**Hand-over after customer visit: vacuum gripper kit**

The customer rents out desktop robot arms, services them itself and pays for the repairs. It needs a kit of two vacuum suction grippers, a four-cup cross for panels and a two-cup bar for strips. Only one is on the robot at a time. They want 500 kits a year.

**Robot side**
- Vertical output shaft, plain, 8 mm h7, with 20 mm free below the arm. The tool must not mark it.
- The arm carries 500 g, tool included. The customer wants 345 g of work on the cross and 380 g on the bar.
- If a cup catches an edge, the wrist can put 1.5 N m into the tool. It must not slip on the shaft.
- Vacuum is 60 kPa through a 4 mm hose from the customer's pump box, which also does the switching and venting.

**Work**
- Flat, smooth panels and strips, some lightly oiled, on dry indoor benches.
- Rated lift is 8 N on the cross and 4 N on the bar, each with a safety factor of four against pull-off.
- Cup spacing must adjust from 40 to 55 mm on the sides of the cross's square, and from 60 to 75 mm on the bar.
- Users reset the spacing with one hand tool. No hose comes off and no part comes loose.

**Room**
- No more than 60 mm high from the cup lips to the top of the tool, and inside a 160 mm circle when it turns.

**Repairs**
- Cups are changed by hand. Every other piece must be replaceable on its own with hand tools, and wearing items must be stock sizes.

**Price and making**
This is a mid-priced accessory. We are a small machining shop. There is no money for moulds or dies, and one person assembles the kits at a bench.

The designer's answer:

**What the numbers ask for**

- **Cup size.** Both tools ask the same: 4 N × 4 = 16 N from the bar's two cups and 32 N from the cross's four, or 8 N each. At 0.06 N/mm² that takes 133 mm², a sealing circle of 13 mm. A stock 14 mm flat cup seals there.
- **Mass.** The robot's 500 g leaves 155 g for the cross and 120 g for the bar. This is the tightest limit in the job.
- **Snag load.** 1.5 N m on one cup 43 mm from the shaft is 35 N sideways; 25 mm from it, 60 N.
- **Cup travel.** The asked spacings put the cups between 28 and 39 mm from the shaft. I give them 25 to 43 mm.

**Air to cups that move, and screws under the tubes**

| Question | Option | Result |
|---|---|---|
| Air to a sliding cup | Galleries in the arms | Each needs a seal over 18 mm of travel; it wears and leaks |
| | **Central manifold, one looped tube per cup** | Stock tube and fittings, no sliding seal |
| Reaching the cup screws | Pull the tubes off | The brief forbids it |
| | Outlets set 18° off the arms for good | Every loop is bent 13 mm sideways in service |
| | **Swing the arm plate aside for setting** | Tubes run straight at work |
| Grip on the shaft | Set screw | Raises a burr on the h7 shaft |
| | Split block with a loose cap | Two screws and one more piece |
| | **Slit hub, one cross screw** | No screw touches the shaft |
| Clamp and manifold | One piece | A stripped clamp thread scraps the ported disc |
| | **Separate flange** | Same flange on both tools, replaced alone |

The stack is cup 7, holder 14, arm plate 10, manifold 8.5 and flange 14 mm: 53.5 mm. Sprung holders would cope better with uneven work, but they cost height and mass, and there is no mass to spend.

**Gripping an 8 mm shaft by friction**

The hub is 22 mm across with an 8 H7 bore. A 0.8 mm slit parts it. A 1 mm relief just above the disc frees both jaws, reaching to 0.5 mm from the bore's axis. That leaves 7.5 mm of jaw bearing on the shaft, below the bore's chamfer.

An M3 screw crosses the slit 7 mm from the axis. Greased and tightened to 1 N m, it pulls 1 / (0.22 × 0.003) = 1.5 kN. It has 6.8 mm of thread in the far jaw. The loosest H7/h7 fit has 0.03 mm of clearance, and closing it uses up part of the pull. My estimate for what remains is 1.8 N m, still to be tested. The screw must never go in dry.

**Five air paths in an 8.5 mm disc**

Radial 3 mm drillings meet at the manifold's centre. The cross has four outlets, with the inlet midway between two of them. The bar has two outlets, with the inlet square to them. Each M5 port has a flat 19.5 mm from the axis for its gasket.

A barb's 7 mm hexagon is 8.1 mm across corners. It clears the arm below by 0.2 mm whichever way it stops, and this sets the disc's height. The flange screws are turned at least 20° from every port, which leaves 1.4 mm of metal at the closest point. The plate screws lie 45° from the drillings, with 3 mm of wall.

**Swinging the plate to set the cups**

The plate turns on a 7.96 mm pilot under the manifold. Two M5 screws from below run in curved slots, and a dowel in a groove stops the swing at 0 and 18°.

- At the innermost setting the holder screw moves 25 × sin 18° = 7.7 mm sideways. Less half a 4 mm key (2.3 mm) and half the barb's hexagon (4.0 mm), that leaves 1.4 mm.
- At 1.5 N m, with the clamp screw's torque factor of 0.22, each M5 screw pulls about 1.4 kN. Two hold 2 × 1,400 × 0.13 × 0.010 = 3.6 N m, against 1.5 N m in a snag. Dry stainless threads can pull much less, so this hold is to be tested.

To reset, slacken the plate screws a quarter turn, swing the plate, then slacken, slide and lock the holders. Swing back to the stop and tighten. The plate and holder screws take the same 4 mm key.

**Arms and holders**

The arm's 10 mm height is a 5 mm recess for a flush screw head, a 2.5 mm web and a 2.5 mm groove below. The groove is 8.1 mm wide and keys the holder's 7.94 mm square, so a tightening screw cannot turn the barb. The slot ends stop the travel.

A snag is worst for the arm with the cup right out. The twist then loads the two rails beside the slot with a couple of 91 N. Over 20 mm that gives 91 × 20 / 19.7 mm³ = 92 MPa. Side bending adds about 53 MPa. The alloy yields near 275 MPa.

**Pieces, materials and processes**

At 500 kits a year, with no money for dies, everything we make comes from bar.

| Piece | Per kit | Material | Process and what it asks |
|---|---|---|---|
| Flange | 2 | Aluminium 6061-T6, anodised | Turned, drilled, slit last |
| Cross and bar manifolds | 1 each | Same | Turned; upright holes all go through from above; ports drilled radially |
| Cross and bar plates | 1 each | Same | Milled from both faces; inside corners suit the cutter |
| Holder | 6 | Brass C360, nickel plated | Turned on 5/16 inch square bar, cross-drilled |
| Cup | 6 | Nitrile, 55 Shore A | Bought |
| Barb, gasket | 12, 14 | Plated brass, PA6 | Bought, M5 |
| Tube 5 × 3 | 6 | Polyurethane | Bought, cut to 72 mm |
| Push-in inlets | 2 | Brass and PBT elbow, brass straight | Bought, for 4 mm hose |
| Screws | 20 | Stainless 304 | ISO 4762 |
| Dowels | 4 | Steel | ISO 2338 |

Steel is out for the discs and plates. A 40 × 8.5 mm disc is 29 g solid in aluminium and 84 g in steel, and the difference comes straight off the payload. Nitrile stands the oil, and silicone cups fit the same nipple.

**Hose**

The cross has a swivel elbow that turns the hose up beside the shaft, inside the circle of the tube loops. The bar's sides are open, so it takes a straight fitting. There is no wiring.

**Order of assembly and service**

1. Press both dowels into the manifold from above.
2. Fit the barbs and inlet while a spanner still passes round them.
3. Fit the arm plate and its two screws.
4. Give each holder its barb and cup, and screw it into its groove.
5. Push on the tubes.
6. Fit the flange, then the greased clamp screw.
7. Run a vacuum decay test on glass.

Cups pull off by hand. To change a fitting on the manifold, take the arm plate off first. The dowels sit in through holes and can be driven out.

**Check against the brief**

| Target | Verdict |
|---|---|
| 8 N and 4 N at a factor of four | To be tested on real panels: the cup's lip bears from 13 to 14 mm across. Sealed only at the inner edge, a cup pulls 7.96 N, a factor of 3.98 and a hair short; at mid-lip, 13.5 mm, it pulls 143 × 0.06 = 8.6 N, a factor of 4.3. If it seals at the inner edge, the cup must go up a stock size |
| 500 g with 345 or 380 g of work | To be tested: estimated 155 + 345 = 500 g and 119 + 380 = 499 g, so no real margin on either |
| 1.5 N m on the shaft | To be tested; estimate 1.8 N m, greased |
| Shaft unmarked | To be tested; no screw touches it |
| 20 mm of free shaft | Met, the bore takes 12 mm above the manifold's pilot |
| 60 mm high | Met, 53.5 mm |
| 160 mm circle | Met by the tools, 140 mm over the tube loops. Not shown for the bar's hose: it leaves sideways 36 mm from the axis and must be led upward within 80 mm |
| Cross spacing 40 to 55 mm | Met, 35 to 61 mm |
| Bar spacing 60 to 75 mm | Met, 50 to 86 mm |
| One tool, hoses on, nothing loose | Met, one 4 mm key; a quarter turn slackens screws with over six turns of thread |
| 4 mm hose | Met, both inlets are 4 mm push-in |
| Repair by hand, stock wearing items | Met with keys, spanners and a punch; cups, tubes and gaskets are bought |
| Mid price | Not costed; machining time and bought pieces must be priced before release |

**Trade-offs and open points**

- The cross has no spare mass. Brass holders weigh about 7 g each; aluminium would save some 19 g on the cross, but its threads would wear sooner under repeated resetting. If either tool weighs over its limit, its holders must change to aluminium.
- The clamp depends on grease and on a correctly tightened M3 screw. Open: the kit needs a service sheet that says so, and I must ask whether the customer has a 1 N m torque key.
- All cups share one vacuum, so a cup that misses the work weakens the others. Open: measure the pull left on the customer's pump box; if the work can drop, each outlet needs a restrictor.
- Only the cup's rubber takes up uneven height.

design.py (build123d, millimetres) builds the pieces and their assembly, and ends with product, the parts list, where each made piece names the folder of its shop programs. Its other words: bodies: what moves as one, the first standing still; joins: how the copies of a body hold; joints: a tree, each at 0 in the pose drawn; flexible: thin and springy; stops: copies that meet at the end of a range; order: each copy with the way it comes from, and how far; show: about six seconds of the product at work; stands: false if it is held, hung or bolted down; mounted: what a wall, door or bench holds; tube: a soft hose that may be pinched shut; slings: cloth or cord fast to two bodies; part_of: the larger machine; carries: the load of its use; yearly: how many are made in a year; spec: the ratings, loads, sizes and flows of such a product; drives: what moves each axis; tools: tool points with their payload.

FILE: design.py
"""Vacuum gripper kit for a desktop robot arm: a four-cup cross and a two-cup bar."""

from math import cos, degrees, radians, sin, tan

from build123d import *


# Screws (ISO 4762): thread, length, head diameter, head height, key
M3, M3_PITCH, M3_CLEAR, M3_COUNTERBORE = 3, 0.5, 3.4, 6
M5, M5_PITCH, M5_CLEAR, M5_CORE = 5, 0.8, 5.3, 4.2  # ISO 273 fine clearance
FLANGE_SCREW = (M3, 10, 5.5, 3, 2.5)
CLAMP_SCREW = (M3, 12, 5.5, 3, 2.5)  # greased on its thread and under its head, and tightened to 1 N m: it pulls 1.5 kN
HOLDER_SCREW = (M5, 8, 8.5, 5, 4)  # tightened to 1.5 N m
PLATE_SCREW = (M5, 12, 8.5, 5, 4)  # tightened to 1.5 N m with the same key
DOWEL_D, DOWEL_L, DOWEL_SEAT = 2.5, 6, 4  # ISO 2338 m6
PIN_PRESS = 2.48  # reamed for a press fit on the dowel
PIN_SLIP = 2.7  # drilled; its play takes up the error between pilot and dowel
EDGE, LEAD_IN = 0.5, 0.3
DRILL_POINT, JIG_DRILL_POINT = 140, 118

# Clamp flange; its angles count from the slit
DISC_D, DISC_H = 40, 4
HUB_D, HUB_H = 22, 10
BORE_D = 8  # H7, for the robot's 8 mm h7 output shaft; with the screw greased, the loosest fit carries over 1.5 N m
BOLT_CIRCLE, BOLT_ANGLE = 30, 20
BOLT_ANGLES = [BOLT_ANGLE + 90 * k for k in range(4)]
PIN_ANGLES = [a + 45 for a in BOLT_ANGLES] + [180]
TOP_DOWEL_ANGLE = PIN_ANGLES[1]
SLIT_W, SLIT_END = 0.8, -5.1
SAW_D, SAW_Z = 25, 16.8  # the slit nicks the far side of the bore and runs out on the saw's radius
RELIEF_Z, RELIEF_W = 5, 1
RELIEF_X, RELIEF_SAW_D = 0.5, 63  # its floor is hollow, so the jaws are free almost to the bore's axis
CLAMP_X, CLAMP_Z, CLAMP_SEAT = 7, 10, 4.8
FLANGE_H = DISC_H + HUB_H

# Manifolds; their angles count from X, with the inlet toward -Y
MANIFOLD_H = 8.5
PORT_FLAT = 19.5  # a flat behind each fitting's hexagon seats its gasket
PORT_Z = MANIFOLD_H / 2
PORT_THREAD, PORT_DRILL = 4.2, 5.5  # M5 x 0.8 pneumatic port
GALLERY_D = 3
PILOT_D, PILOT_H = BORE_D - 0.04, 2  # one pilot on each face
FIXING_CIRCLE, FIXING_ANGLES, STOP_ANGLE = 20, (135, 315), 45  # plate screws and stop dowel, from the first arm, midway between galleries
INLET_ANGLE = -90
CROSS_ARMS, CROSS_SLIT = (45, 135, 225, 315), -130
BAR_ARMS, BAR_SLIT = (0, 180), -45

# Arm plates
SPAN, ARM_W, PLATE_H = 100, 12, 10
CROSS_PAD, BAR_PAD = (27, 27), (30, 29)
CORNER_R, ROOT_R = 2.5, 2.5
SLOT_OUT = 43
SLOT_IN, RECESS_IN = 25, 19  # inner ends of the holder's travel and of the recess
RECESS_W, RECESS_DEPTH = 10, 5
SCREW_PLAY = (M5_CLEAR - M5) / 2
RECESS = (RECESS_W, RECESS_DEPTH, RECESS_IN, SLOT_OUT)  # width, depth, centres of its ends
THROUGH_SLOT = (M5_CLEAR, PLATE_H, SLOT_IN + SCREW_PLAY, SLOT_OUT - SCREW_PLAY)
GUIDE_W, GUIDE_DEPTH, GUIDE_R, GUIDE_OVERRUN = 8.1, 2.5, 1.5, 5.5  # groove in the underside that keys the holder's square
GUIDE_X, GUIDE_L = (SLOT_IN + SLOT_OUT) / 2, SLOT_OUT - SLOT_IN + 2 * GUIDE_OVERRUN
# Barbs and tubes lie over the slots. To set the cups, the plate is slackened and swung on its pilot, out from under them.
SWING = 18
FIXING_W, FIXING_DEPTH, STOP_DEPTH = 9, 5.5, 2.5  # curved recesses from below for the screws' heads, and the dowel's groove on top
STOP_PLAY = degrees((PIN_SLIP - DOWEL_D) / FIXING_CIRCLE)  # the groove is so much shorter at each end, and stops the swing

# Holders
HOLDER_W, HOLDER_H, HOLDER_PORT_Z = 7.94, 14, 5  # 5/16 inch square bar
HOLDER_TOP = HOLDER_H + GUIDE_DEPTH  # the square runs on into the arm's groove and bears on its floor
ENGAGEMENT = HOLDER_SCREW[1] - (PLATE_H - RECESS_DEPTH - GUIDE_DEPTH)  # of the holder screw
TOP_THREAD, TOP_DRILL = ENGAGEMENT + 1.5 * M5_PITCH, ENGAGEMENT + 3 * M5_PITCH  # blind, 1.1 above the air port
NECK_D, NECK_L, BEAD_D, BEAD_L = 4, 2, 5.4, 0.8  # the 4 mm push-on nipple that the bought cup is made for
STEM_L, STEM_TIP_D, AIR_D = 4, 3.8, 2

# Cups: bought flat cups in nitrile, 55 Shore A; silicone and antistatic ones of that size go on the same nipple
CUP_H, LIP_D = 7, 14
LIP_T, LIP_LAND = 0.2, 0.5
CUP_NECK_D, SHOULDER_Z, SHOULDER_R = 8.5, 2.3, 0.8
BOWL_D, BOWL_H, CUP_HOLE_D = 6, 1.5, 2.5
CUP_STRETCH, CUP_SQUEEZE = 0.5, 0.3  # the neck is smaller than the stem and longer than its groove

# Barb fittings (M5 x 0.8), their gaskets and the tubes
GASKET_D, GASKET_T = 7, 0.6  # as seated under a fitting tightened to 1 N m
STUD_L, BARB_BORE = 3.5, 1.8
BARB_AF, HEX_L, BARB_L = 7, 3, 7.5
BARB_NECK_D, RIDGE_D, BARB_TIP_D = 2.8, 3.8, 2.6
RIDGES = ((3, 4.5, BARB_NECK_D), (5.2, BARB_L, BARB_TIP_D))  # from the hexagon: crest, end of the taper, its diameter
TUBE_D, TUBE_BORE, TUBE_GAP, LOOP_X = 5, 3, 1.5, 56

# Push-in inlets (M5 x 0.8) for 4 mm hose
HOSE_D, INLET_AF = 4, 8
HOSE_DEPTH, INLET_BORE = 11.5, 2.5
SLEEVE_D, BUTTON_T, BUTTON_R = 6.4, 1.4, 0.2
STRAIGHT_HEX_L, STRAIGHT_GUIDE_D, STRAIGHT_GUIDE_TOP, STRAIGHT_BUTTON_D, STRAIGHT_L = 10, 7.8, 13.5, 8.5, 16.5
ELBOW_REACH, ELBOW_D, BARREL_L, RIB_W, RIB_H = 10, 6.6, 3, 1.6, 0.6
SPIGOT_D, SPIGOT_L, SPIGOT_PLAY = 4.5, 3, 0.06  # the elbow swivels on it
SOCKET_D, SOCKET_CONE, SOCKET_FOOT, SOCKET_TOP = 9, 4, 5, 13.4
ELBOW_GUIDE_D, ELBOW_GUIDE_TOP, ELBOW_BUTTON_D, ELBOW_H = 8.8, 14.4, 9.5, 16.5

# Heights above the lips
HOLDER_Z = CUP_H
PLATE_Z = HOLDER_Z + HOLDER_H
MANIFOLD_Z = PLATE_Z + PLATE_H
FLANGE_Z = MANIFOLD_Z + MANIFOLD_H
HEX_TOP = GASKET_T + HEX_L

# The two tools side by side: x, y, heading
CROSS_PLACE, BAR_PLACE = (-69, 5, 3), (69, -5, 24)

UP = (Align.CENTER, Align.CENTER, Align.MIN)
DOWN = (Align.CENTER, Align.CENTER, Align.MAX)
OUTWARD, FLIP = Rot(0, 90, 0), Rot(180, 0, 0)


def polar(circle, angle):
    return circle / 2 * cos(radians(angle)), circle / 2 * sin(radians(angle))


def point_length(d, point=DRILL_POINT):
    return d / 2 / tan(radians(point / 2))


def half_section(*points):
    """Half the section of a round shape about Z, from (radius, height) points."""
    with BuildSketch(Plane.XZ) as section:
        Polygon(*points, align=None)
    return section.sketch


def drilling(*steps, point=DRILL_POINT):
    """A drilled hole down from z = 0: (diameter, depth) steps, widest first, ending in the drill's point."""
    points, z = [(0, 0)], 0
    for (d, depth), (next_d, _) in zip(steps, [*steps[1:], (0, 0)]):
        points += [(d / 2, -z), (d / 2, -depth)]
        z = depth + point_length(d - next_d, point)
    with BuildPart() as hole:
        revolve(half_section(*points, (0, -z)), Axis.Z)
    return hole.part


def make_flange():
    rim, hub, bore = DISC_D / 2, HUB_D / 2, BORE_D / 2
    with BuildPart() as flange:
        revolve(half_section((bore + EDGE, 0), (rim - LEAD_IN, 0), (rim, LEAD_IN), (rim, DISC_H - EDGE), (rim - EDGE, DISC_H),
                             (hub, DISC_H), (hub, FLANGE_H - EDGE), (hub - EDGE, FLANGE_H),
                             (bore + EDGE, FLANGE_H), (bore, FLANGE_H - EDGE), (bore, EDGE)), Axis.Z)
        with Locations(*[polar(BOLT_CIRCLE, a) for a in BOLT_ANGLES]):
            Hole(M3_CLEAR / 2)
        with Locations(*[Pos(*polar(BOLT_CIRCLE, a)) * FLIP for a in PIN_ANGLES]):
            CounterSinkHole(PIN_SLIP / 2, PIN_SLIP / 2 + LEAD_IN, counter_sink_angle=90)
        # Clamp screw: tapped in the far jaw, clear and counterbored in the near one
        with Locations(Plane.XZ * Pos(CLAMP_X, CLAMP_Z)):
            Hole(M3 / 2)
            Cylinder(M3_CLEAR / 2, hub, align=UP, mode=Mode.SUBTRACT)
            with Locations((0, 0, CLAMP_SEAT)):
                Cylinder(M3_COUNTERBORE / 2, hub, align=UP, mode=Mode.SUBTRACT)
        # The relief frees both jaws from the disc, and the slit parts them
        with Locations((RELIEF_X + RELIEF_SAW_D / 2, 0, RELIEF_Z)):
            Cylinder(RELIEF_SAW_D / 2, RELIEF_W, align=UP, mode=Mode.SUBTRACT)
        with BuildSketch(Plane.XZ):
            SlotCenterPoint((SLIT_END + SAW_D, SAW_Z), (SLIT_END + SAW_D / 2, SAW_Z), SAW_D)
        extrude(amount=SLIT_W / 2, both=True, mode=Mode.SUBTRACT)
    return flange.part


def manifold_holes(arms, slit):
    """Where the flange's screws and dowel, and the plate's, lie in a manifold; slit is the heading of the flange on it."""
    return ([polar(BOLT_CIRCLE, slit + a) for a in BOLT_ANGLES], polar(BOLT_CIRCLE, slit + TOP_DOWEL_ANGLE),
            [polar(FIXING_CIRCLE, arms[0] + a) for a in FIXING_ANGLES], polar(FIXING_CIRCLE, arms[0] + STOP_ANGLE))


def manifold(arms, slit):
    """A solid disc whose radial drillings meet at its centre."""
    rim, pilot, top = DISC_D / 2, PILOT_D / 2, MANIFOLD_H + PILOT_H
    bolts, top_dowel, fixings, stop_dowel = manifold_holes(arms, slit)
    port = drilling((M5, PORT_THREAD), (M5_CORE, PORT_DRILL), (GALLERY_D, PORT_FLAT), point=JIG_DRILL_POINT)
    dowel_guide = drilling((PIN_SLIP, MANIFOLD_H - DOWEL_SEAT))
    with BuildPart() as disc:
        revolve(half_section((0, -PILOT_H), (pilot - LEAD_IN, -PILOT_H), (pilot, LEAD_IN - PILOT_H), (pilot, 0), (rim, 0),
                             (rim, MANIFOLD_H), (pilot, MANIFOLD_H), (pilot, top - LEAD_IN), (pilot - LEAD_IN, top), (0, top)), Axis.Z)
        with Locations(*[Rot(0, 0, a) * Pos(PORT_FLAT, 0, PORT_Z) * OUTWARD for a in (*arms, INLET_ANGLE)]):
            Box(DISC_D, DISC_D, DISC_D, align=UP, mode=Mode.SUBTRACT)  # flat seat for the gasket
            add(port, mode=Mode.SUBTRACT)
        # All upright holes go right through from above, and both dowels are pressed in from there
        with Locations((0, 0, MANIFOLD_H)):
            with Locations(*bolts):
                Hole(M3 / 2)
            with Locations(*fixings):
                Hole(M5 / 2)
            with Locations(top_dowel):
                CounterSinkHole(PIN_PRESS / 2, PIN_PRESS / 2 + LEAD_IN, counter_sink_angle=90)
            with Locations(stop_dowel):
                CounterSinkHole(PIN_PRESS / 2, PIN_SLIP / 2 + LEAD_IN, counter_sink_angle=90)
                add(dowel_guide, mode=Mode.SUBTRACT)
    return disc.part


def make_cross_manifold():
    return manifold(CROSS_ARMS, CROSS_SLIT)


def make_bar_manifold():
    return manifold(BAR_ARMS, BAR_SLIT)


def plate_outline(arms, pad):
    with BuildSketch() as outline:
        RectangleRounded(*pad, CORNER_R, rotation=arms[0])
        for a in arms[:len(arms) // 2]:
            RectangleRounded(SPAN, ARM_W, CORNER_R, rotation=a)
        roots = [Vector(pad[0] / 2, side * ARM_W / 2).rotate(Axis.Z, a) for a in arms for side in (1, -1)]
        fillet([outline.vertices().sort_by_distance(root)[0] for root in roots], ROOT_R)
    return outline.sketch


def swing_slot(angle, width, inset=0):
    """The curved slot in which a screw or dowel at that angle travels while the plate swings."""
    with BuildSketch() as slot:
        with BuildLine(mode=Mode.PRIVATE) as track:
            CenterArc((0, 0), FIXING_CIRCLE / 2, angle - SWING + inset, SWING - 2 * inset)
        SlotArc(track.edge(), width)
    return slot.sketch


def plate(arms, pad):
    outline = plate_outline(arms, pad)
    stop_groove = Pos(0, 0, PLATE_H) * swing_slot(arms[0] + STOP_ANGLE, PIN_SLIP, STOP_PLAY)
    with BuildPart() as arm_plate:
        extrude(outline, PLATE_H)
        # The grooves that key the holders, with their lead-in
        with BuildSketch():
            with PolarLocations(GUIDE_X, len(arms), arms[0]):
                RectangleRounded(GUIDE_L, GUIDE_W, GUIDE_R)
        extrude(amount=GUIDE_DEPTH, mode=Mode.SUBTRACT)
        chamfer(arm_plate.faces().sort_by(Axis.Z)[0].inner_wires().edges(), LEAD_IN)
        # Seats for the manifold's stop dowel and pilot
        extrude(stop_groove, STOP_DEPTH, dir=(0, 0, -1), mode=Mode.SUBTRACT)
        chamfer(arm_plate.faces().sort_by(Axis.Z)[-1].inner_wires().edges(), LEAD_IN)
        with Locations((0, 0, PLATE_H)):
            CounterSinkHole(BORE_D / 2, BORE_D / 2 + EDGE, counter_sink_angle=90)
        # Stepped slots: the recess takes the holder screw's head flush
        for width, depth, inner, outer in (RECESS, THROUGH_SLOT):
            with BuildSketch(Plane.XY.offset(PLATE_H)):
                with PolarLocations((inner + outer) / 2, len(arms), arms[0]):
                    SlotCenterToCenter(outer - inner, width)
            extrude(amount=-depth, mode=Mode.SUBTRACT)
        # Stepped curved slots for the plate screws
        for a in FIXING_ANGLES:
            for width, depth in ((FIXING_W, FIXING_DEPTH), (M5_CLEAR, PLATE_H)):
                extrude(swing_slot(arms[0] + a, width), depth, dir=(0, 0, 1), mode=Mode.SUBTRACT)
    return arm_plate.part


def make_cross_plate():
    return plate(CROSS_ARMS, CROSS_PAD)


def make_bar_plate():
    return plate(BAR_ARMS, BAR_PAD)


def make_holder():
    port = drilling((M5, PORT_THREAD), (M5_CORE, PORT_DRILL))
    air = drilling((AIR_D, STEM_L + HOLDER_PORT_Z))
    with BuildPart() as holder:
        Box(HOLDER_W, HOLDER_W, HOLDER_TOP, align=UP)
        revolve(half_section((0, 0), (NECK_D / 2, 0), (NECK_D / 2, -NECK_L), (BEAD_D / 2, -NECK_L), (BEAD_D / 2, -NECK_L - BEAD_L),
                             (STEM_TIP_D / 2, -STEM_L), (0, -STEM_L)), Axis.Z)
        with Locations(Pos(HOLDER_W / 2, 0, HOLDER_PORT_Z) * OUTWARD):
            add(port, mode=Mode.SUBTRACT)
        with Locations(Pos(0, 0, -STEM_L) * FLIP):
            add(air, mode=Mode.SUBTRACT)
        with Locations((0, 0, HOLDER_TOP)):
            CounterBoreHole(M5_CORE / 2, M5 / 2, TOP_THREAD, TOP_DRILL)
    return holder.part


def make_cup():
    neck, bead, tip = ((d - CUP_STRETCH) / 2 for d in (NECK_D, BEAD_D, STEM_TIP_D))
    ledge = CUP_H - NECK_L - CUP_SQUEEZE
    with BuildPart() as cup:
        with BuildSketch(Plane.XZ) as section:
            Polygon((CUP_HOLE_D / 2, BOWL_H), (BOWL_D / 2, BOWL_H), (LIP_D / 2 - LIP_LAND, 0), (LIP_D / 2, 0), (LIP_D / 2, LIP_T),
                    (CUP_NECK_D / 2, SHOULDER_Z), (CUP_NECK_D / 2, CUP_H), (neck, CUP_H), (neck, ledge), (bead, ledge),
                    (bead, CUP_H - NECK_L - BEAD_L), (tip, CUP_H - STEM_L), (CUP_HOLE_D / 2, CUP_H - STEM_L), align=None)
            fillet(section.vertices().sort_by_distance((CUP_NECK_D / 2, SHOULDER_Z))[0], SHOULDER_R)
        revolve(axis=Axis.Z)
    return cup.part


def socket_screw(d, length, head_d, head_h, key):
    with BuildPart() as screw:
        Cylinder(head_d / 2, head_h, align=UP)
        Cylinder(d / 2, length, align=DOWN)
        fillet(screw.edges().sort_by(Axis.Z)[-1], d / 10)
        chamfer(screw.edges().sort_by(Axis.Z)[0], d / 10)
        with BuildSketch(Plane.XY.offset(head_h)):
            RegularPolygon(key / 2, 6, major_radius=False)
        extrude(amount=-0.55 * head_h, mode=Mode.SUBTRACT)
    return screw.part


def make_flange_screw():
    return socket_screw(*FLANGE_SCREW)


def make_plate_screw():
    return socket_screw(*PLATE_SCREW)


def make_clamp_screw():
    return socket_screw(*CLAMP_SCREW)


def make_holder_screw():
    return socket_screw(*HOLDER_SCREW)


def make_dowel():
    with BuildPart() as dowel:
        Cylinder(DOWEL_D / 2, DOWEL_L, align=UP)
        chamfer(dowel.edges().filter_by(GeomType.CIRCLE), DOWEL_D / 10)
    return dowel.part


def make_gasket():
    with BuildPart() as gasket:
        Cylinder(GASKET_D / 2, GASKET_T, align=UP)
        Hole(M5 / 2)
    return gasket.part


def hexagon_stud(across_flats, length, rotation=30):
    """The foot of every fitting: an M5 stud under a hexagon, with the port's seat at z = 0."""
    with BuildPart() as stud:
        with BuildSketch(Plane.XY.offset(GASKET_T)):
            RegularPolygon(across_flats / 2, 6, major_radius=False, rotation=rotation)
        extrude(amount=length)
        with Locations((0, 0, GASKET_T)):
            Cylinder(M5 / 2, STUD_L, align=DOWN)
        chamfer(stud.edges().sort_by(Axis.Z)[0], EDGE)
    return stud.part


def make_barb():
    stud = hexagon_stud(BARB_AF, HEX_L)
    outline = [(0, 0), (BARB_NECK_D / 2, 0)]
    for crest, end, end_d in RIDGES:
        outline += [(BARB_NECK_D / 2, crest), (RIDGE_D / 2, crest), (end_d / 2, end)]
    with BuildPart() as barb:
        add(stud)
        revolve(half_section(*[(r, HEX_TOP + z) for r, z in [*outline, (0, BARB_L)]]), Axis.Z)
        Hole(BARB_BORE / 2)
    return barb.part


def make_tube():
    """In the frame of its arm, from the manifold's barb round to the holder's."""
    top, low = MANIFOLD_Z + PORT_Z, HOLDER_Z + HOLDER_PORT_Z
    start, end = (seat + HEX_TOP + TUBE_GAP for seat in (PORT_FLAT, SLOT_OUT + HOLDER_W / 2))
    with BuildPart() as tube:
        with BuildLine(Plane.XZ):
            Line((start, top), (LOOP_X, top))
            TangentArc((LOOP_X, top), (LOOP_X, low), tangent=(1, 0))
            Line((LOOP_X, low), (end, low))
        with BuildSketch(Plane.YZ.offset(start)):
            with Locations((0, top)):
                Circle(TUBE_D / 2)
                Circle(TUBE_BORE / 2, mode=Mode.SUBTRACT)
        sweep()
    return tube.part


def hose_socket(foot, guide_d, guide_top, button_d, top):
    """Guide collar, release sleeve and button of a push-in fitting, from height foot up."""
    guide, sleeve, button = guide_d / 2, SLEEVE_D / 2, button_d / 2
    with BuildPart() as socket:
        revolve(half_section((0, foot), (guide - LEAD_IN, foot), (guide - LEAD_IN, foot + LEAD_IN), (guide, foot + LEAD_IN),
                             (guide, guide_top - LEAD_IN), (guide - LEAD_IN, guide_top), (sleeve, guide_top), (sleeve, top - BUTTON_T),
                             (button, top - BUTTON_T), (button, top), (0, top)), Axis.Z)
        fillet(socket.edges().filter_by(GeomType.CIRCLE).sort_by(Axis.Z)[-1], BUTTON_R)
    return socket.part


def make_straight_inlet():
    stud = hexagon_stud(INLET_AF, STRAIGHT_HEX_L)
    socket = hose_socket(GASKET_T + STRAIGHT_HEX_L, STRAIGHT_GUIDE_D, STRAIGHT_GUIDE_TOP, STRAIGHT_BUTTON_D, STRAIGHT_L)
    with BuildPart() as inlet:
        add([stud, socket])
        with Locations((0, 0, STRAIGHT_L)):
            CounterBoreHole(INLET_BORE / 2, HOSE_D / 2, HOSE_DEPTH)
        fillet(inlet.faces().sort_by(Axis.Z)[-1].inner_wires().edges(), BUTTON_R)
    return inlet.part


def make_elbow_stud():
    stud = hexagon_stud(INLET_AF, HEX_L, rotation=0)
    with BuildPart() as elbow_stud:
        add(stud)
        with Locations((0, 0, HEX_TOP)):
            Cylinder(SPIGOT_D / 2, SPIGOT_L, align=UP)
        Hole(INLET_BORE / 2)
    return elbow_stud.part


def make_elbow_body():
    """The knee lies at the origin, the socket points up and the barrel toward -X."""
    knee, socket_r, length = ELBOW_D / 2, SOCKET_D / 2, ELBOW_REACH - HEX_TOP
    socket = hose_socket(SOCKET_TOP, ELBOW_GUIDE_D, ELBOW_GUIDE_TOP, ELBOW_BUTTON_D, ELBOW_H)
    with BuildPart() as elbow:
        with BuildSketch(Plane.XZ) as bend:
            with Locations((-length, -knee - RIB_H)):
                Rectangle(length + knee + RIB_H, knee + RIB_H + SOCKET_FOOT, align=Align.MIN)
            fillet(bend.vertices().group_by(Axis.X)[-1].sort_by(Axis.Y)[0], knee + RIB_H)
            with Locations((-length, 0)):
                Rectangle(length, SOCKET_FOOT, align=Align.MIN, mode=Mode.SUBTRACT)
        extrude(amount=RIB_W / 2, both=True)
        Sphere(knee)
        revolve(half_section((0, 0), (knee, 0), (knee, SOCKET_CONE), (socket_r, SOCKET_FOOT), (socket_r, SOCKET_TOP - LEAD_IN),
                             (socket_r - LEAD_IN, SOCKET_TOP), (0, SOCKET_TOP)), Axis.Z)
        add(socket)
        with Locations(Pos(-length, 0, 0) * OUTWARD):
            Cylinder(knee, length, align=UP)
            Cylinder(INLET_AF / 2, BARREL_L, align=UP)
            Cylinder((SPIGOT_D + SPIGOT_PLAY) / 2, SPIGOT_L, align=UP, mode=Mode.SUBTRACT)
            Cylinder(INLET_BORE / 2, length, align=UP, mode=Mode.SUBTRACT)
        with Locations((0, 0, ELBOW_H)):
            CounterBoreHole(INLET_BORE / 2, HOSE_D / 2, HOSE_DEPTH, ELBOW_H + INLET_BORE / 2)
        fillet(elbow.faces().sort_by(Axis.Z)[-1].inner_wires().edges(), BUTTON_R)
    return elbow.part


# Frames of the two tools, their six arms, their ports and their flanges
CROSS, BAR = (Pos(x, y) * Rot(0, 0, heading) for x, y, heading in (CROSS_PLACE, BAR_PLACE))
ARMS = [CROSS * Rot(0, 0, a) for a in CROSS_ARMS] + [BAR * Rot(0, 0, a) for a in BAR_ARMS]
PORT = Pos(PORT_FLAT, 0, MANIFOLD_Z + PORT_Z) * OUTWARD
HOLDER_PORTS = [arm * Pos(SLOT_OUT + HOLDER_W / 2, 0, HOLDER_Z + HOLDER_PORT_Z) * OUTWARD for arm in ARMS]
OUTLETS = [arm * PORT for arm in ARMS]
INLETS = [tool * Rot(0, 0, INLET_ANGLE) * PORT for tool in (CROSS, BAR)]
KNEE = INLETS[0] * Pos(0, 0, ELBOW_REACH) * OUTWARD.inverse()
FLANGES = [tool * Pos(0, 0, FLANGE_Z) * Rot(0, 0, slit) for tool, slit in ((CROSS, CROSS_SLIT), (BAR, BAR_SLIT))]
FIRST_ARMS = ARMS[0], ARMS[len(CROSS_ARMS)]
FIXINGS = [arm * Pos(*polar(FIXING_CIRCLE, a), PLATE_Z + FIXING_DEPTH) * FLIP for arm in FIRST_ARMS for a in FIXING_ANGLES]
CLAMPS = [f * Pos(CLAMP_X, -CLAMP_SEAT, CLAMP_Z) * Rot(90, 0, 0) for f in FLANGES]

if __name__ == "__main__":
    flange, holder, cup, barb, gasket, tube = make_flange(), make_holder(), make_cup(), make_barb(), make_gasket(), make_tube()
    flange_screw, clamp_screw, holder_screw, plate_screw = make_flange_screw(), make_clamp_screw(), make_holder_screw(), make_plate_screw()
    dowel = make_dowel()
    assembly = Compound(children=[
        *[f * flange for f in FLANGES],  # Flange
        CROSS * Pos(0, 0, MANIFOLD_Z) * make_cross_manifold(),  # Cross manifold-1
        BAR * Pos(0, 0, MANIFOLD_Z) * make_bar_manifold(),  # Bar manifold-1
        CROSS * Pos(0, 0, PLATE_Z) * make_cross_plate(),  # Cross plate-1
        BAR * Pos(0, 0, PLATE_Z) * make_bar_plate(),  # Bar plate-1
        *[arm * Pos(SLOT_OUT, 0, HOLDER_Z) * holder for arm in ARMS],  # Holder
        *[arm * Pos(SLOT_OUT, 0, 0) * cup for arm in ARMS],  # Cup
        *[arm * Pos(SLOT_OUT, 0, MANIFOLD_Z - RECESS_DEPTH) * holder_screw for arm in ARMS],  # Holder screw
        *[port * barb for port in HOLDER_PORTS + OUTLETS],  # Barb
        *[port * gasket for port in HOLDER_PORTS + OUTLETS + INLETS],  # Gasket
        *[arm * tube for arm in ARMS],  # Tube
        INLETS[0] * make_elbow_stud(),  # Elbow stud-1
        KNEE * make_elbow_body(),  # Elbow body-1
        INLETS[1] * make_straight_inlet(),  # Straight inlet-1
        *[f * Pos(*polar(BOLT_CIRCLE, a), DISC_H) * flange_screw for f in FLANGES for a in BOLT_ANGLES],  # Flange screw
        *[clamp * clamp_screw for clamp in CLAMPS],  # Clamp screw
        *[seat * plate_screw for seat in FIXINGS],  # Plate screw
        *[f * Pos(*polar(BOLT_CIRCLE, TOP_DOWEL_ANGLE), -DOWEL_SEAT) * dowel for f in FLANGES],  # Dowel
        *[arm * Pos(*polar(FIXING_CIRCLE, STOP_ANGLE), MANIFOLD_Z + DOWEL_SEAT - DOWEL_L) * dowel for arm in FIRST_ARMS],  # Dowel
    ])


def at(frame, x=0, y=0, z=0):
    return [round(v, 3) for v in (frame * Pos(x, y, z)).position]


def way(frame, x=0, y=0, z=0):
    return [round(v, 5) for v in (frame * Pos(x, y, z)).position - frame.position]


def copies(name, numbers):
    return [f"{name}-{n}" for n in numbers]


def put(pieces, source, travel):
    return {"put": pieces, "from": source, "travel": travel}


UPWARD, DOWNWARD = [0, 0, 1], [0, 0, -1]
TRAVEL, SLACK = SLOT_IN - SLOT_OUT, 90  # a quarter turn slackens a holder screw or a plate screw
PLATE_ENGAGEMENT = PLATE_SCREW[1] - (PLATE_H - FIXING_DEPTH)


def lock(name, on, moves, seat, axis, engagement, **more):
    """A screw that is slackened and tightened by hand."""
    return {"name": name, "type": "screw", "on": on, "moves": moves, "at": seat, "axis": axis, "pitch": M5_PITCH,
            "range": [0, round(360 * engagement / M5_PITCH)], "comes_out": True, **more}


# The two tools are alternatives, and nothing joins them. Each is held by its flange on the robot's shaft, which lifts and turns it.
bodies, joins, joints, stops, slings, order = {"hubs": []}, [], [], [], [], []
for name, n, tool, arms, inlet in (("cross", 1, CROSS, (1, 2, 3, 4), ["Elbow stud-1", "Elbow body-1"]), ("bar", 2, BAR, (5, 6), ["Straight inlet-1"])):
    arm_plate, disc, dowels = f"{name.title()} plate-1", f"{name.title()} manifold-1", copies("Dowel", (n, n + 2))
    fixings, flange_screws = (2 * n - 1, 2 * n), copies("Flange screw", range(4 * n - 3, 4 * n + 1))
    plate_screws, swing = copies("Plate screw", fixings), f"{name} swing"
    inlet_gasket, inlet_way = f"Gasket-{2 * len(ARMS) + n}", way(INLETS[n - 1], z=1)
    bodies["hubs"] += [f"Flange-{n}", disc, inlet[0], inlet_gasket, f"Clamp screw-{n}", *dowels, *flange_screws]
    bodies[name] = [arm_plate]
    joins += [[pin, disc, "press"] for pin in dowels]
    # At work the plate stands against its stop dowel, and its two screws hold 4 N m by friction.
    # Swung aside, it leaves a straight 4 mm key room over each holder screw from radius 25 to 43, with the tubes on.
    for k, screw in zip(fixings, plate_screws):
        bodies[f"plate screw {k}"] = [screw]
        joints.append(lock(f"plate lock {k}", "hubs", f"plate screw {k}", at(FIXINGS[k - 1]), DOWNWARD, PLATE_ENGAGEMENT))
    joints.append({"name": swing, "type": "hinge", "on": "hubs", "moves": name, "at": at(tool, z=MANIFOLD_Z), "axis": UPWARD, "range": [0, SWING],
                   "after": {f"plate lock {k}": SLACK for k in fixings}, "holds_by": [plate_screws[0], arm_plate]})
    stops += [{"joint": swing, "at": end, "between": [dowels[1], arm_plate]} for end in (0, SWING)]
    outlet_steps, holder_steps, tube_steps = [], [], []
    for k in arms:
        out, seat = way(ARMS[k - 1], x=1), at(ARMS[k - 1], SLOT_OUT, 0, PLATE_Z)
        screw, hose = f"Holder screw-{k}", f"Tube-{k}"
        low_barb, top_barb = copies("Barb", (k, k + len(ARMS)))
        low_gasket, top_gasket = copies("Gasket", (k, k + len(ARMS)))
        bodies["hubs"] += [top_barb, top_gasket, hose]
        bodies[f"holder {k}"] = [f"Holder-{k}", f"Cup-{k}", low_barb, low_gasket]
        bodies[f"screw {k}"] = [screw]
        joints += [{"name": f"holder {k}", "type": "slide", "on": name, "moves": f"holder {k}", "at": seat, "axis": out,
                    "range": [TRAVEL, 0], "after": {f"lock {k}": SLACK}, "holds_by": [screw, arm_plate]},
                   lock(f"lock {k}", f"holder {k}", f"screw {k}", seat, UPWARD, ENGAGEMENT, after={swing: SWING})]
        stops += [{"joint": f"holder {k}", "at": end, "between": [screw, arm_plate]} for end in (TRAVEL, 0)]
        # The cup is stretched over the stem's bead, and the tube over the ridges of both its barbs
        joins += [[f"Cup-{k}", f"Holder-{k}", "snap"], [hose, top_barb, "press"]]
        slings.append([hose, "hubs", f"holder {k}"])
        outlet_steps += [put([top_gasket], out, 5), put([top_barb], out, 10)]
        holder_steps += [{"group": f"cup {k}", "steps": [{"put": [f"Holder-{k}"]}, put([low_gasket], out, 5), put([low_barb], out, 10), put([f"Cup-{k}"], DOWNWARD, 10)]},
                         put([f"@cup {k}"], DOWNWARD, 10), put([screw], UPWARD, 20)]
        tube_steps.append(put([hose], out, 30))
    # The fittings go in before the plate, while a spanner still passes round them. The clamp screw goes in greased.
    order += [put([disc], UPWARD, 60), put(dowels, UPWARD, 15),
              *outlet_steps, put([inlet_gasket], inlet_way, 5), put(inlet, inlet_way, 15),
              put([arm_plate], DOWNWARD, 15), put(plate_screws, DOWNWARD, 20), *holder_steps, *tube_steps,
              put([f"Flange-{n}"], UPWARD, 15), put(flange_screws, UPWARD, 25), put([f"Clamp screw-{n}"], way(CLAMPS[n - 1], z=1), 20)]
bodies["elbow"] = ["Elbow body-1"]
joints.append({"name": "elbow", "type": "hinge", "on": "hubs", "moves": "elbow", "at": at(KNEE), "axis": way(INLETS[0], z=1),
               "holds_by": ["Elbow stud-1", "Elbow body-1"]})


def every(start, value):
    """All joints whose names start so, at that value."""
    return {joint["name"]: value for joint in joints if joint["name"].startswith(start)}


SWINGS = ("cross swing", "bar swing")
ALUMINIUM = {"material": "aluminium 6061-T6", "finish": "anodised aluminium"}
STAINLESS = {"material": "stainless steel 304", "finish": "stainless steel"}
STUD = [{"male": True, "d": M5, "pitch": M5_PITCH, "from": [0, 0, GASKET_T], "to": [0, 0, GASKET_T - STUD_L]}]
ELBOW = "push-in swivel elbow M5 for 4 mm hose"
SOCKETS = [at(KNEE, z=ELBOW_H - 1)] * len(CROSS_ARMS) + [at(INLETS[1], z=STRAIGHT_L - 1)] * len(BAR_ARMS)

# Supply: vacuum of 0.6 bar from the robot's pump box, whose valve applies and vents it, by a 4 mm hose to the inlet.
# Each cup then pulls 8 N. The tools have no motor, valve, sensor or wire of their own.
product = {
    "name": "Vacuum gripper kit, four-cup cross and two-cup bar",
    "yearly": 500,
    "part_of": "desktop robot arm",
    "pieces": {
        "Flange": {"folder": "flange", **ALUMINIUM},
        "Cross manifold": {"folder": "cross_manifold", **ALUMINIUM},
        "Bar manifold": {"folder": "bar_manifold", **ALUMINIUM},
        "Cross plate": {"folder": "cross_plate", **ALUMINIUM},
        "Bar plate": {"folder": "bar_plate", **ALUMINIUM},
        "Holder": {"folder": "holder", "material": "brass C360", "finish": "nickel"},
        "Cup": {"bought": "flat suction cup 14 mm, NBR, push-on for a 4 mm nipple", "material": "rubber NBR", "finish": "black rubber"},
        "Barb": {"bought": "barb fitting M5 for tube of 3 mm bore", "material": "brass C360", "finish": "chrome", "threads": STUD},
        "Gasket": {"bought": "M5 fitting gasket 7 x 5 x 0.6", "material": "PA6", "finish": "grey plastic"},
        "Tube": {"bought": "polyurethane air tube 5 x 3", "material": "TPU", "finish": "clear", "tube": TUBE_D, "flexible": True},
        "Elbow stud": {"bought": ELBOW, "material": "brass C360", "finish": "nickel", "threads": STUD},
        "Elbow body": {"bought": ELBOW, "material": "PBT-GF30", "finish": "#bdbab2 plastic"},  # PBT with an acetal button, a grip ring and seals
        "Straight inlet": {"bought": "push-in straight fitting M5 for 4 mm hose", "material": "brass C360", "finish": "nickel", "grams": 4, "threads": STUD},  # with an acetal button, a grip ring and a seal
        "Holder screw": {"bought": "ISO4762 M5x8", **STAINLESS},
        "Flange screw": {"bought": "ISO4762 M3x10", **STAINLESS},
        "Plate screw": {"bought": "ISO4762 M5x12", **STAINLESS},
        "Clamp screw": {"bought": "ISO4762 M3x12", **STAINLESS},  # greased with anti-seize paste, never fitted dry
        "Dowel": {"bought": "ISO2338 2.5x6"},
    },
    "bodies": bodies,
    "joins": joins,  # the flange screws also take removable threadlocker
    "joints": joints,
    "stops": stops,
    "slings": slings,
    "order": order,
    "stands": False,
    "mounted": copies("Flange", (1, 2)),
    "drives": [],
    # Tool and work together make up about the robot's rated 500 g.
    "tools": [{"on": "Cross plate-1", "at": at(CROSS), "payload_kg": 0.345}, {"on": "Bar plate-1", "at": at(BAR), "payload_kg": 0.38}],
    "carries": [{"on": copies("Cup", (1, 2, 3, 4)), "newtons": 8}, {"on": copies("Cup", (5, 6)), "newtons": 4}],
    "spec": {
        "size": [None, None, FLANGE_Z + FLANGE_H],
        "grams": 270,
        "flows": [{"of": "air", "bar": -0.6, "in": at(arm, SLOT_OUT, 0, BOWL_H + 0.5), "out": socket, "bore": 1.5} for arm, socket in zip(ARMS, SOCKETS)],
    },
    "show": [
        {"move": every("plate lock", SLACK), "seconds": 0.4},
        {"move": every(SWINGS, SWING), "seconds": 0.8},
        {"move": every("lock", SLACK), "seconds": 0.4},
        {"move": every("holder", TRAVEL), "seconds": 1.6},
        {"move": every("lock", 0), "seconds": 0.4},
        {"move": every(SWINGS, 0), "seconds": 0.8},
        {"move": every("plate lock", 0), "seconds": 0.4},
        {"move": {"elbow": 45}, "seconds": 0.6},
        {"move": {"elbow": 0}, "seconds": 0.6},
    ],
}
